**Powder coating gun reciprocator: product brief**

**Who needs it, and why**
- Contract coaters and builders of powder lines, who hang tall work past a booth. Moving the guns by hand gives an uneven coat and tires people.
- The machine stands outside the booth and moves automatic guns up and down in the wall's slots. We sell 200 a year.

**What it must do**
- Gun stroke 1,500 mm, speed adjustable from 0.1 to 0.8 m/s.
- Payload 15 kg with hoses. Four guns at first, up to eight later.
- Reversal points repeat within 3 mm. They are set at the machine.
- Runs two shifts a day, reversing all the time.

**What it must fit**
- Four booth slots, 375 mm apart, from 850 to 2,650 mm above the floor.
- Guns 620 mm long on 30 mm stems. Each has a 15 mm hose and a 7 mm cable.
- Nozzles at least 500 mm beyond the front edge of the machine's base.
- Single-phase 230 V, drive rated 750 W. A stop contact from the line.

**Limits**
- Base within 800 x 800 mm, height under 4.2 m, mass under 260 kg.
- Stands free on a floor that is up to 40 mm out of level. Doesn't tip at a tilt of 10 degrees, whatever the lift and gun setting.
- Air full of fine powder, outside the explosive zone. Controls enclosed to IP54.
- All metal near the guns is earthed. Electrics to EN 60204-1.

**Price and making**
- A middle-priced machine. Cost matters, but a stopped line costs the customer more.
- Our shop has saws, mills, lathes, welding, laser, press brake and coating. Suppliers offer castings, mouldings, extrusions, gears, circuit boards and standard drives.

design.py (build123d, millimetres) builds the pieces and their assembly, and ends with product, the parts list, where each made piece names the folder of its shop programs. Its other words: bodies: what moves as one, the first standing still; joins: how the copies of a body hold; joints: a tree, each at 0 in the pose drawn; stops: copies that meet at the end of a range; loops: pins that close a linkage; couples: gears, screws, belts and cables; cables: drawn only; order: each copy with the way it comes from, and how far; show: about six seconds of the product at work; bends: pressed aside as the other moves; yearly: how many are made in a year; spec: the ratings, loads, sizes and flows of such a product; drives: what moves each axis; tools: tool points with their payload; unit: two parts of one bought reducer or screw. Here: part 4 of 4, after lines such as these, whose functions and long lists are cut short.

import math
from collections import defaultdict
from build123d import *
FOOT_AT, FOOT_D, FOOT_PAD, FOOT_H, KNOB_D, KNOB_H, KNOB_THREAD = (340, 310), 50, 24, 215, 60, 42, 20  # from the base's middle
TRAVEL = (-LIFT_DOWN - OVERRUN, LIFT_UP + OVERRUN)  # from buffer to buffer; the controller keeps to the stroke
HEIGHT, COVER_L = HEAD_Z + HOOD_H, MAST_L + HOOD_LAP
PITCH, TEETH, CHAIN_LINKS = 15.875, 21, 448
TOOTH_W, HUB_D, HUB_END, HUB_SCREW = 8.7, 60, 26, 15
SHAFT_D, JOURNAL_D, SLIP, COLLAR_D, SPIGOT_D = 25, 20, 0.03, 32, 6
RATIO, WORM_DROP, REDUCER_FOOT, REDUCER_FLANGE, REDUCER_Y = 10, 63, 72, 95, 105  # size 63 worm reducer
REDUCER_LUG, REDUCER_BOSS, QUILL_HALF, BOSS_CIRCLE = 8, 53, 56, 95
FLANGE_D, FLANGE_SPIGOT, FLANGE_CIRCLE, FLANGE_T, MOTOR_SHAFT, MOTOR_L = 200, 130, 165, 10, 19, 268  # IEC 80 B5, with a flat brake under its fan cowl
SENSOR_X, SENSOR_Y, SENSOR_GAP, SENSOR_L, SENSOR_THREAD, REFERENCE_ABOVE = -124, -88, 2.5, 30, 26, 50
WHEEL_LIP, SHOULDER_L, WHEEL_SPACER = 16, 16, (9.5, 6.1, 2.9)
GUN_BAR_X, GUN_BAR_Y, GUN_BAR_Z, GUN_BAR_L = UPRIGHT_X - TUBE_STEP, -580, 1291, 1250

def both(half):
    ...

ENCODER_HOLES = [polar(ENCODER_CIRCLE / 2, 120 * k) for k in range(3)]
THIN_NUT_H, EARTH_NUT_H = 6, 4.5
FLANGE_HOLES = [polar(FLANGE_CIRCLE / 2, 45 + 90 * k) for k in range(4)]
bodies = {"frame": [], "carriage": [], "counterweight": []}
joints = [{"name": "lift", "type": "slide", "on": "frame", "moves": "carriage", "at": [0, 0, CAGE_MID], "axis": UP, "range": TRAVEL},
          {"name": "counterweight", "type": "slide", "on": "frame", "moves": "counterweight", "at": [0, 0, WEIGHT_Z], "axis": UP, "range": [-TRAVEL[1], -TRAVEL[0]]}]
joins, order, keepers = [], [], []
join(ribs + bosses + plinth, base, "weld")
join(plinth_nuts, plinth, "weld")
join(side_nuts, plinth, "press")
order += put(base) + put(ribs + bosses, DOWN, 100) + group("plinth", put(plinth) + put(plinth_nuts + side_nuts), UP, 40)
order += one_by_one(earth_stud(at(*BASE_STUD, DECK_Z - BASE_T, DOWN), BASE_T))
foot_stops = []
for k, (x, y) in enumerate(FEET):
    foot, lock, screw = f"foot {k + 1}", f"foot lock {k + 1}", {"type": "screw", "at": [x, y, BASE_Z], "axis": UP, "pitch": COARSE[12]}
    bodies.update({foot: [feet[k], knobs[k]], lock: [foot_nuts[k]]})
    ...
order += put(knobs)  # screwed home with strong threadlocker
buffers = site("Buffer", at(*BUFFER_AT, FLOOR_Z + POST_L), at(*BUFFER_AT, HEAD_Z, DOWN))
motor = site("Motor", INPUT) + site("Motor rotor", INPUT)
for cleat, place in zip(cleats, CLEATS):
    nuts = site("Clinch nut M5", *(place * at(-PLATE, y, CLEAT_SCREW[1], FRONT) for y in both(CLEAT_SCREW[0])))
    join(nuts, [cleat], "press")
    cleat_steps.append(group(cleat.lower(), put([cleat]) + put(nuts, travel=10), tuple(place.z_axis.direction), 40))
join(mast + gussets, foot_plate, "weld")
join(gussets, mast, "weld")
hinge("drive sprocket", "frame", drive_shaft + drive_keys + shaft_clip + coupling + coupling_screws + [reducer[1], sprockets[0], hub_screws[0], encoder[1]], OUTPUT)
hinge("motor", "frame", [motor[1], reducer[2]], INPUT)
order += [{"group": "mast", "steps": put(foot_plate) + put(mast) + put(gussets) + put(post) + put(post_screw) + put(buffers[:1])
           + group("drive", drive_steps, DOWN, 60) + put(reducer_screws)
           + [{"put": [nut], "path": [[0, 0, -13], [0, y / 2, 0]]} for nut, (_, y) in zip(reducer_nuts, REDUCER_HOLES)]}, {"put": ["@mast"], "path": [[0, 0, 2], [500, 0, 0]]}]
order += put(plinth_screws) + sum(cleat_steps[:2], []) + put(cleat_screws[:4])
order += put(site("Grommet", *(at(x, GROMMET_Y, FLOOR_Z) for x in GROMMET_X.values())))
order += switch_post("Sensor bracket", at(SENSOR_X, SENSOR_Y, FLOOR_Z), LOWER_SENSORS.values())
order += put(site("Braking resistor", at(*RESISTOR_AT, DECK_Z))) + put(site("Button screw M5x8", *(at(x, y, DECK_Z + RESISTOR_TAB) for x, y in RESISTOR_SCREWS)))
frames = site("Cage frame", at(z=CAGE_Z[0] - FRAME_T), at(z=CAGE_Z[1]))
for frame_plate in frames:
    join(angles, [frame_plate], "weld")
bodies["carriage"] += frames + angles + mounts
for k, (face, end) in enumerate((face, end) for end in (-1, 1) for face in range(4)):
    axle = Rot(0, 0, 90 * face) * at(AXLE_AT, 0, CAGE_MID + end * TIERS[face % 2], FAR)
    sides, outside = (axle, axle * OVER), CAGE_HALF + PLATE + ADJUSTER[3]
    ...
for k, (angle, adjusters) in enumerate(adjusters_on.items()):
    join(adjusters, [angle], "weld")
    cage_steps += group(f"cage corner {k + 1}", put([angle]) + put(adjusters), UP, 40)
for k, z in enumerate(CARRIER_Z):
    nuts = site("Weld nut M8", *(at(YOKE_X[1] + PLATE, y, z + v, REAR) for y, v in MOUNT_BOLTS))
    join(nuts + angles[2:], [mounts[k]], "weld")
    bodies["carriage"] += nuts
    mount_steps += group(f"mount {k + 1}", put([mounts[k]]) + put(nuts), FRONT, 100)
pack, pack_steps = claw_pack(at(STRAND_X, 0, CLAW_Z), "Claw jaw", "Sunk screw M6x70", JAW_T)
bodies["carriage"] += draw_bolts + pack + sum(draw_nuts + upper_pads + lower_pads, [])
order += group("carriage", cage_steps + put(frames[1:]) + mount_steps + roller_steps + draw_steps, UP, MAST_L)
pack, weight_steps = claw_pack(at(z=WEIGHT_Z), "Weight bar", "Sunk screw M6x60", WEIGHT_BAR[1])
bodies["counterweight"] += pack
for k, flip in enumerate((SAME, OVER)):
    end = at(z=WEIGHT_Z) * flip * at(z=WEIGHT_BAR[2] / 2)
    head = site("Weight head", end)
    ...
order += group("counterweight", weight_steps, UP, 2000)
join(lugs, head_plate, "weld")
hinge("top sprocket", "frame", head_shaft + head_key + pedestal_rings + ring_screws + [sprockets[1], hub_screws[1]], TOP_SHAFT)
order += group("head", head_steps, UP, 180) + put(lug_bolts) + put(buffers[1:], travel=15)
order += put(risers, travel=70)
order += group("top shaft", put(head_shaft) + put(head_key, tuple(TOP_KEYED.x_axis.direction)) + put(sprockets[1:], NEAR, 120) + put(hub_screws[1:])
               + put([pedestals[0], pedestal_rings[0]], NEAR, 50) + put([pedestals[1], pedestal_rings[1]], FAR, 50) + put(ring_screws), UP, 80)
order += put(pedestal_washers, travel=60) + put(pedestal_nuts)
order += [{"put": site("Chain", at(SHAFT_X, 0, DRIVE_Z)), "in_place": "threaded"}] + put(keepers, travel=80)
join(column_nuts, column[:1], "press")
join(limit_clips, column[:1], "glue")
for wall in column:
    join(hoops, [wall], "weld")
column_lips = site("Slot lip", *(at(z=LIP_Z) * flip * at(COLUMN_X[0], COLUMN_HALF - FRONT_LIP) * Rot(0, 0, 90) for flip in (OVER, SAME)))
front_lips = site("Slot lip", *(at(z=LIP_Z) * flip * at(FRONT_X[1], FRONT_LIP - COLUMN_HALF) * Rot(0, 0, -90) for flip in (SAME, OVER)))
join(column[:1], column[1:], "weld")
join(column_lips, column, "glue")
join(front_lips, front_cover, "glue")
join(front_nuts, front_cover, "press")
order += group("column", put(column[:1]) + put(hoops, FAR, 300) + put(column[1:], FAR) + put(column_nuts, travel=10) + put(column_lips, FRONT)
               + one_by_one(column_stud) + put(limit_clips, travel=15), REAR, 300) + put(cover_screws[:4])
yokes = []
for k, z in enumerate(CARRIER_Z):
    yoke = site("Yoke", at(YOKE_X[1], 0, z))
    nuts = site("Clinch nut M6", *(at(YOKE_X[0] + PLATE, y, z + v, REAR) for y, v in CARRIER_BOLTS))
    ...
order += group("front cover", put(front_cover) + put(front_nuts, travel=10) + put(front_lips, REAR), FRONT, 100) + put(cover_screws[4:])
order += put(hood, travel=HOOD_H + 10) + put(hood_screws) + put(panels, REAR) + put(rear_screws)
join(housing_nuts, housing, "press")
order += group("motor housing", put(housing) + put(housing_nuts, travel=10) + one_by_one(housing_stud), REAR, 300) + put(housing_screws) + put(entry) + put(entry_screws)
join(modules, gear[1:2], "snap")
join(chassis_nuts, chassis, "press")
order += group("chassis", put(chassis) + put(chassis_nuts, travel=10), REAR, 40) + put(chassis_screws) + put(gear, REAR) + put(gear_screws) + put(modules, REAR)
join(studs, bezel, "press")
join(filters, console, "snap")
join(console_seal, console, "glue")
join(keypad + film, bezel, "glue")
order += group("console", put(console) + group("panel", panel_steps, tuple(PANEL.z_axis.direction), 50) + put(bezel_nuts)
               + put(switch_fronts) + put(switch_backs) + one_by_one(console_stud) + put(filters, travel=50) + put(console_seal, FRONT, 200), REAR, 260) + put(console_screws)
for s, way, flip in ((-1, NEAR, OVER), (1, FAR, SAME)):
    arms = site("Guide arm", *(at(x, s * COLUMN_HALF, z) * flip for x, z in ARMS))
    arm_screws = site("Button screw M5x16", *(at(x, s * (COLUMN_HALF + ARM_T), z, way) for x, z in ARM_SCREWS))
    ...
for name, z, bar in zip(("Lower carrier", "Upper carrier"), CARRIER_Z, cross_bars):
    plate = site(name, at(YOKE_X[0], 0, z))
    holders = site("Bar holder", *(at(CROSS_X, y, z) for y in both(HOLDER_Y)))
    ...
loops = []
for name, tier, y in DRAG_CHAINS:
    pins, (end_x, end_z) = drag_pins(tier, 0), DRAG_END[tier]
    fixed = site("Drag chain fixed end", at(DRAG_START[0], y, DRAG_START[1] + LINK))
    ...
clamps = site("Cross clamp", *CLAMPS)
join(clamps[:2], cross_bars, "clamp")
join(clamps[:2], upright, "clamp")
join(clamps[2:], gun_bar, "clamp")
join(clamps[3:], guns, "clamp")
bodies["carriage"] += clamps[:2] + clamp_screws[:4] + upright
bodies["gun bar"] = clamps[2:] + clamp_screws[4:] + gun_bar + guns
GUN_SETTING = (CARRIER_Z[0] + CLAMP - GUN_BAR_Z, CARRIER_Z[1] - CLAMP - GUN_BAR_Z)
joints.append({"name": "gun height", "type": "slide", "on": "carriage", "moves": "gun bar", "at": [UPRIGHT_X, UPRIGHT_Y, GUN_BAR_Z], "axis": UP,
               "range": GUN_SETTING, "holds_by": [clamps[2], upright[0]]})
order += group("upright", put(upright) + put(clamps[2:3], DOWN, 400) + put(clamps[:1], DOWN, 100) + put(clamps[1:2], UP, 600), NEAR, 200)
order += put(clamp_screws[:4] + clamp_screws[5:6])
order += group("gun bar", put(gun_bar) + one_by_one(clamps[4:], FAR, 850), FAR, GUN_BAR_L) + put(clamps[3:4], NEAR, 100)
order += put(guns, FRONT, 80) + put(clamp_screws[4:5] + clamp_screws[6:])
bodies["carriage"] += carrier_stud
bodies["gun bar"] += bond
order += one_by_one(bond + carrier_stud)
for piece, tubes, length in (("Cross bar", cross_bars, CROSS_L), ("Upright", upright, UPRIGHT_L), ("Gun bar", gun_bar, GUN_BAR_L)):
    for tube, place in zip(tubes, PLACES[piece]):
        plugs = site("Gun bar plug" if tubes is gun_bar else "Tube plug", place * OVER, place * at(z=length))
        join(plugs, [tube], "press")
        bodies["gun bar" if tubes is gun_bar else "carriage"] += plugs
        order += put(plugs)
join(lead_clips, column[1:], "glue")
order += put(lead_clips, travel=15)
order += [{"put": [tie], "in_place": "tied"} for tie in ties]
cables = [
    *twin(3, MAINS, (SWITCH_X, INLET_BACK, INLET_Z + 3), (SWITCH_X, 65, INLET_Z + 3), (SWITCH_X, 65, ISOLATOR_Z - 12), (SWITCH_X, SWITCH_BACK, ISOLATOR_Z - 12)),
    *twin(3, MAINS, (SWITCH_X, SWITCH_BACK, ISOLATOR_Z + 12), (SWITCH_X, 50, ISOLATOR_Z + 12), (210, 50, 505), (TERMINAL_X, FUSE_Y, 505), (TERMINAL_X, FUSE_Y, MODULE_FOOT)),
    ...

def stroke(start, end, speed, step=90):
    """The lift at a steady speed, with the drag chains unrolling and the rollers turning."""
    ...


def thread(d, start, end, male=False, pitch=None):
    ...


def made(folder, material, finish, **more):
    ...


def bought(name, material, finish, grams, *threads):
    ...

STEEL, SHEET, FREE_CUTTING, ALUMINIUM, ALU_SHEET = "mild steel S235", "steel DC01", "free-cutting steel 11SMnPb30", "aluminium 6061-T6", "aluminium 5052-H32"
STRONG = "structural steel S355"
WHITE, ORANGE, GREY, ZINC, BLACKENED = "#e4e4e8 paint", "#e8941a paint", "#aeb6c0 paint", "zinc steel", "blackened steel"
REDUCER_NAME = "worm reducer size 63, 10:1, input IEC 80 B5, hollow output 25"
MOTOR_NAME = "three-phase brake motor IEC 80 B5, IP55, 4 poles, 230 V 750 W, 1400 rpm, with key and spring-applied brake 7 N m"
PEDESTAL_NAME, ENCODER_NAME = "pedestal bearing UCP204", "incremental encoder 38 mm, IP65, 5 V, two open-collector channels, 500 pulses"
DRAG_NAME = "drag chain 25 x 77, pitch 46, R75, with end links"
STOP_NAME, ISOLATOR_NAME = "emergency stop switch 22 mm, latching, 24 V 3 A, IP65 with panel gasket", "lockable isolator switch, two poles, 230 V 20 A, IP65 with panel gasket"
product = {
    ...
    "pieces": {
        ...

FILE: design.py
        "Upper carrier": made("upper_carrier", ALU_SHEET, "aluminium"),
        "Bar holder": made("bar_holder", ALUMINIUM, "aluminium"),
        "Cross clamp": made("cross_clamp", ALUMINIUM, "aluminium"),
        "Cross bar": made("cross_bar", ALUMINIUM, "aluminium"),
        "Upright": made("upright", ALUMINIUM, "aluminium"),
        "Gun bar": made("gun_bar", ALUMINIUM, "aluminium"),
        "Column": made("column", SHEET, WHITE),
        "Column side": made("column_side", SHEET, WHITE),
        "Column hoop": made("column_hoop", STRONG, WHITE),
        "Front cover": made("front_cover", SHEET, ORANGE),
        "Slot lip": made("slot_lip", "rubber EPDM", "black rubber"),
        "Cleat": made("cleat", STEEL, ZINC),
        "Hood": made("hood", SHEET, WHITE),
        "Lower panel": made("lower_panel", SHEET, ORANGE),
        "Upper panel": made("upper_panel", SHEET, ORANGE),
        "Motor housing": made("motor_housing", SHEET, ORANGE),
        "Console": made("console", SHEET, ORANGE),
        "Bezel": made("bezel", ALU_SHEET, "#e6c23c paint"),
        "Window film": made("window_film", "PET", "clear"),
        "Gasket": made("gasket", "foam", "black rubber"),
        "Controller board": made("board", "FR4", "green plastic"),
        "Chassis": made("chassis", "galvanised steel DX51D", ZINC),
        "Trough floor": made("trough_floor", SHEET, ORANGE),
        "Trough cheek": made("trough_cheek", SHEET, ORANGE),
        "Middle cheek": made("middle_cheek", SHEET, ORANGE),
        "Strap": made("strap", SHEET, ORANGE),
        "Guide arm": made("guide_arm", STRONG, ORANGE),
        "Motor": bought(MOTOR_NAME, "aluminium", "#3c5f8c paint", 8400),
        "Motor rotor": bought(MOTOR_NAME, "steel", "steel", 3100),
        "Reducer case": bought(REDUCER_NAME, "aluminium", "#8a9aa8 paint", 3600,
                               *(thread(10, (REDUCER_FLANGE, y, z - WORM_DROP), (REDUCER_FLANGE - FLANGE_T, y, z - WORM_DROP)) for y, z in FLANGE_HOLES),
                               *(thread(8, (x, REDUCER_BOSS, 0), (x, REDUCER_BOSS - 16, 0)) for x in both(BOSS_CIRCLE / 2))),
        "Reducer wheel": bought(REDUCER_NAME, "bronze", "bronze", 1800),
        "Reducer worm": bought(REDUCER_NAME, "steel", "steel", 800),
        "Sprocket": bought("sprocket 10A, 21 hardened teeth, bore 25 with keyway", "steel", BLACKENED, 900, thread(6, (0, HUB_D / 2, HUB_SCREW), (0, SHAFT_D / 2, HUB_SCREW))),
        "Chain": bought(f"roller chain ISO 606 10A, {CHAIN_LINKS} links with connecting link", "steel", BLACKENED, 7160),
        "Pedestal bearing": bought(PEDESTAL_NAME, "cast iron", "#35604a paint", 570),
        "Pedestal inner ring": bought(PEDESTAL_NAME, "steel", "steel", 90, thread(6, (0, 15, 14), (0, JOURNAL_D / 2, 14))),
        "Coupling": bought("flexible beam coupling 19 x 25, bores 6", "aluminium", "aluminium", 15, *(thread(4, (0, 9.5, z), (0, 3, z)) for z in (4, 21))),
        "Encoder": bought(ENCODER_NAME, "aluminium", "black paint", 85, *(thread(3, (x, y, 0), (x, y, 6)) for x, y in ENCODER_HOLES)),
        "Encoder shaft": bought(ENCODER_NAME, "steel", "steel", 12),
        "Proximity switch": bought("inductive proximity sensor M12 x 30, 4 mm, PNP normally closed, 24 V", "brass", "chrome", 25, thread(12, (0, 0, 0), (0, 0, SENSOR_THREAD), True, 1)),
        "Buffer": bought("parabolic rubber buffer 50 x 60 with steel stud M8", "rubber", "black rubber", 110, thread(8, (0, 0, 0), (0, 0, -10), True)),
        "Pad": bought("polyurethane pad ISO 10069, 25 x 10.5 x 16", "TPU", "#b8402c plastic", 8),
        "Levelling foot": bought("levelling foot M12 x 190 with swivel pad", "steel", "chrome", 290, thread(12, (0, 0, FOOT_PAD), (0, 0, FOOT_H), True)),
        "Star knob": bought("star knob 60 with brass insert M12", "bakelite", "black plastic", 70, thread(12, (0, 0, 0), (0, 0, KNOB_THREAD))),
        "Drag chain link": bought(DRAG_NAME, "PA6", "black plastic", 52),
        "Drag chain fixed end": bought(DRAG_NAME, "PA6", "black plastic", 40),
        "Drag chain moving end": bought(DRAG_NAME, "PA6", "black plastic", 40),
        "Cable tie": bought("hook-and-loop cable tie 20 x 150", "PA6", "black plastic", 2),
        "Lead clip": bought("self-adhesive clip for a lead of 3 to 4 mm", "PA6", "white plastic", 0.6),
        "Grommet": bought("rubber grommet for a 4 mm cable", "rubber", "black rubber", 2),
        "Tube plug": bought("soft ribbed plug for tube 30 x 2", "TPE", "black plastic", 4),
        "Gun bar plug": bought("soft ribbed plug for tube 30 x 3", "TPE", "black plastic", 4),
        "Spray gun": bought("automatic powder spray gun on a 30 mm stem", "acetal (POM)", "#dcdcdc plastic", 700),
        "Display": bought("graphic LCD module 192 x 64, serial, 5 V 0.4 W", "glass", "#5f7fa8 plastic", 95),
        "Keypad": bought("self-adhesive membrane keypad, five keys", "PET", "#5a5226 plastic", 4),
        "Inverter": bought("frequency inverter with braking chopper and brake relay, single phase 230 V, 750 W, 4.2 A", "ABS V0", "dark grey plastic", 1100),
        "Braking resistor": bought("aluminium-clad braking resistor, IP65, 150 Ohm 200 W, with thermal fuse", "aluminium", "aluminium", 450),
        "Filter fan": bought("snap-in filter fan 92 x 92 with mat and seal, IP54, 24 V 2.5 W, 20 m3/h", "ABS V0", "light grey plastic", 150),
        "Outlet filter": bought("snap-in outlet filter 92 x 92 with mat and seal, IP54", "ABS V0", "light grey plastic", 60),
        "Console seal": bought("self-adhesive closed-cell sponge strip 12 x 12", "foam", "black rubber", 40),
        "Cable entry": bought("split cable gland plate 147 x 58 with eight rubber grommets, IP54", "PA6", "black plastic", 110),
        "Mounting rail": bought("mounting rail EN 60715 35 x 7.5 x 100", "steel", ZINC, 35),
        "Power supply": bought("rail power supply 230 V to 24 V 15 W", "PC V0", "dark grey plastic", 80),
        "Contactor": bought("rail contactor, two poles 230 V 25 A, coil 24 V with diode", "PC V0", "light grey plastic", 220),
        "Fuse holder": bought("rail fuse holder 1P+N with slow fuse 10 A", "PC V0", "white plastic", 70),
        "Earth bar": bought("earth terminal bar, eight ways", "brass", "brass", 45),
        "Stop button": bought(STOP_NAME, "PA6", "#c0281e plastic", 25, thread(22, (0, 0, 0), (0, 0, -14), True, 1.5)),
        "Stop contacts": bought(STOP_NAME, "PA6", "black plastic", 30, thread(22, (0, 0, 0), (0, 0, 14), pitch=1.5)),
        "Isolator handle": bought(ISOLATOR_NAME, "PA6", "#c0281e plastic", 35, thread(22, (0, 0, 0), (0, 0, -14), True, 1.5)),
        "Isolator": bought(ISOLATOR_NAME, "PA6", "black plastic", 80, thread(22, (0, 0, 0), (0, 0, 14), pitch=1.5)),
        "Mains inlet": bought("keyed mains inlet, three poles, 230 V 16 A, IP65 with panel gasket", "PA6", "black plastic", 25, thread(22, (0, 0, 0), (0, 0, -22), True, 1.5)),
        "Line stop socket": bought("keyed panel socket, two poles, 24 V 5 A, IP65 with panel gasket", "PA6", "black plastic", 25, thread(22, (0, 0, 0), (0, 0, -22), True, 1.5)),
        "Inlet nut": bought("lock nut M22 x 1.5", "PA6", "black plastic", 2, thread(22, (0, 0, 0), (0, 0, 5), pitch=1.5)),
        "Board spacer": bought("nylon spacer 6 x 3.2 x 9", "PA6", "white plastic", 0.2),
        "Bezel spacer": bought("nylon spacer 6 x 3.2 x 2", "PA6", "white plastic", 0.05),
        "Key": bought("parallel key DIN 6885 A 8 x 7 x 25", "steel", "steel", 10),
        "Keeper pin": bought("light spring pin ISO 13337 6 x 60", "spring steel", BLACKENED, 6),
        "Shaft circlip": bought("circlip DIN 471 25 x 1.2", "spring steel", BLACKENED, 2) | dict(flexible=True),
        "Retaining ring": bought("circlip DIN 472 30 x 1.2", "spring steel", BLACKENED, 2) | dict(flexible=True),
        "Shoulder screw": bought("shoulder screw ISO 7379 6 x 16, M5", "steel", BLACKENED, 7, thread(5, (0, 0, -SHOULDER_L), (0, 0, -SHOULDER_L - 9.5), True)),
        "Weld nut M8": bought("weld nut DIN 929 M8", STEEL, "steel", 6, thread(8, (0, 0, -0.8), (0, 0, 6.5))),
        "Roller bearing outer": {"bought": "BEARING 6200"},
        "Roller bearing inner": {"bought": "BEARING 6200"},
        "Wheel bearing outer": {"bought": "BEARING 626"},
        "Wheel bearing inner": {"bought": "BEARING 626"},
        "Button screw M4x8": {"bought": "ISO7380 M4x8"},
        "Button screw M4x10": {"bought": "ISO7380 M4x10"},
        "Button screw M5x8": {"bought": "ISO7380 M5x8"},
        "Button screw M5x10": {"bought": "ISO7380 M5x10"},
        "Button screw M5x12": {"bought": "ISO7380 M5x12"},
        "Button screw M5x16": {"bought": "ISO7380 M5x16"},
        "Button screw M5x20": {"bought": "ISO7380 M5x20"},
        "Button screw M6x12": {"bought": "ISO7380 M6x12"},
        "Button screw M6x16": {"bought": "ISO7380 M6x16"},
        "Button screw M8x16": {"bought": "ISO7380 M8x16"},
        "Button screw M8x20": {"bought": "ISO7380 M8x20"},
        "Earth screw": {"bought": "ISO7380 M4x12"},
        "Bonding screw": {"bought": "ISO4762 M4x35"},
        "Cap screw M3x6": {"bought": "ISO4762 M3x6"},
        "Cap screw M4x25": {"bought": "ISO4762 M4x25"},
        "Cap screw M8x25": {"bought": "ISO4762 M8x25"},
        "Cap screw M8x30": {"bought": "ISO4762 M8x30"},
        "Cap screw M8x55": {"bought": "ISO4762 M8x55"},
        "Cap screw M10x20": {"bought": "ISO4762 M10x20"},
        "Hex bolt M10x80": {"bought": "ISO4017 M10x80"},
        "Pinch screw": {"bought": "ISO4762 M8x30"},
        "Sunk screw M6x20": {"bought": "ISO10642 M6x20"},
        "Sunk screw M6x60": {"bought": "ISO10642 M6x60"},
        "Sunk screw M6x70": {"bought": "ISO10642 M6x70"},
        "Hex bolt M8x12": {"bought": "ISO4017 M8x12"},
        "Axle bolt": bought("hexagon bolt with plain shank ISO 4014 M10 x 120", "steel", ZINC, 85, thread(10, (0, 0, -94), (0, 0, -120), True)),
        "Set screw M4x6": {"bought": "ISO4026 M4x6"},
        "Set screw M5x20": {"bought": "ISO4026 M5x20"},
        "Set screw M6x6": {"bought": "ISO4026 M6x6"},
        "Set screw M6x16": {"bought": "ISO4026 M6x16"},
        "Nut M3": {"bought": "ISO4032 M3"},
        "Earth nut": bought("serrated flange nut DIN 6923 M4", "steel", ZINC, 1.2, thread(4, (0, 0, 0), (0, 0, EARTH_NUT_H))),
        "Nut M5": {"bought": "ISO4032 M5"},
        "Lock nut M5": {"bought": "ISO7040 M5"},
        "Lock nut M8": {"bought": "ISO7040 M8"},
        "Nut M10": {"bought": "ISO4032 M10"},
        "Lock nut M10": {"bought": "ISO7040 M10"},
        "Thin nut M12": {"bought": "ISO4035 M12"},
        "Thin nut M12x1": {"bought": "ISO4035 M12x1"},
        "Washer M10": {"bought": "ISO7089 M10"},
        "Clinch nut M4": {"bought": "CLINCH M4"},
        "Clinch nut M5": {"bought": "CLINCH M5"},
        "Clinch nut M6": {"bought": "CLINCH M6"},
        "Stud M3x10": {"bought": "STUD M3x10"},
        "Stud M3x30": {"bought": "STUD M3x30"},
        "Rivet": {"bought": "RIVET 4x2"},
    },
    "bodies": bodies,
    "joins": joins,
    "joints": joints,
    "stops": [*({"joint": "lift", "at": end, "between": pair} for end, *pair in zip(TRAVEL, frames, buffers)),
              *({"joint": "gun height", "at": end, "between": [clamps[2], clamp]} for end, clamp in zip(GUN_SETTING, clamps)), *foot_stops],
    "loops": loops,
    "bends": [[lip, yoke] for lip in column_lips + front_lips for yoke in yokes],
    "couples": [
        {"follows": "drive sprocket", "drive": "lift", "ratio": 360 / (TEETH * PITCH), "between": ["Sprocket-1", "Chain claw-1"], "belt": "Chain-1"},
        {"follows": "top sprocket", "drive": "drive sprocket", "between": ["Sprocket-2", "Sprocket-1"], "belt": "Chain-1"},
        {"follows": "counterweight", "drive": "lift", "ratio": -1, "between": ["Chain claw-2", "Chain claw-1"], "belt": "Chain-1"},
        {"follows": "motor", "drive": "drive sprocket", "ratio": RATIO, "between": ["Reducer worm-1", "Reducer wheel-1"], "unit": True},
    ],
    # 5.1 N m x 10 x 0.8 on a radius of 53.3 mm; the inverter gives 150 % for a minute, and 800 mm/s at 52 Hz.
    # The whole payload leaves 210 N out of balance; the brake holds 7 N m x 10 / 53.3 mm = 1310 N.
    # From 800 mm/s, downward and loaded, inverter or brake stop the lift in 70 mm, delay included: from a limit switch that is short of the buffer.
    "drives": [{"joint": "lift", "by": motor, "rated": 770, "peak": 1150, "speed": 800, "brake": True}],
    "tools": [{"on": "Gun bar-1", "at": [GUN_BAR_X, 0, GUN_BAR_Z], "payload_kg": 15}],
    "cables": cables,
    "order": order,
    "show": [*stroke(0, 1080, 500), *stroke(1080, -270, 500), *stroke(-270, 0, 400)],
    "spec": {"grams": 236000, "size": [None, None, HEIGHT], "volts": 230, "watts": 750},
}
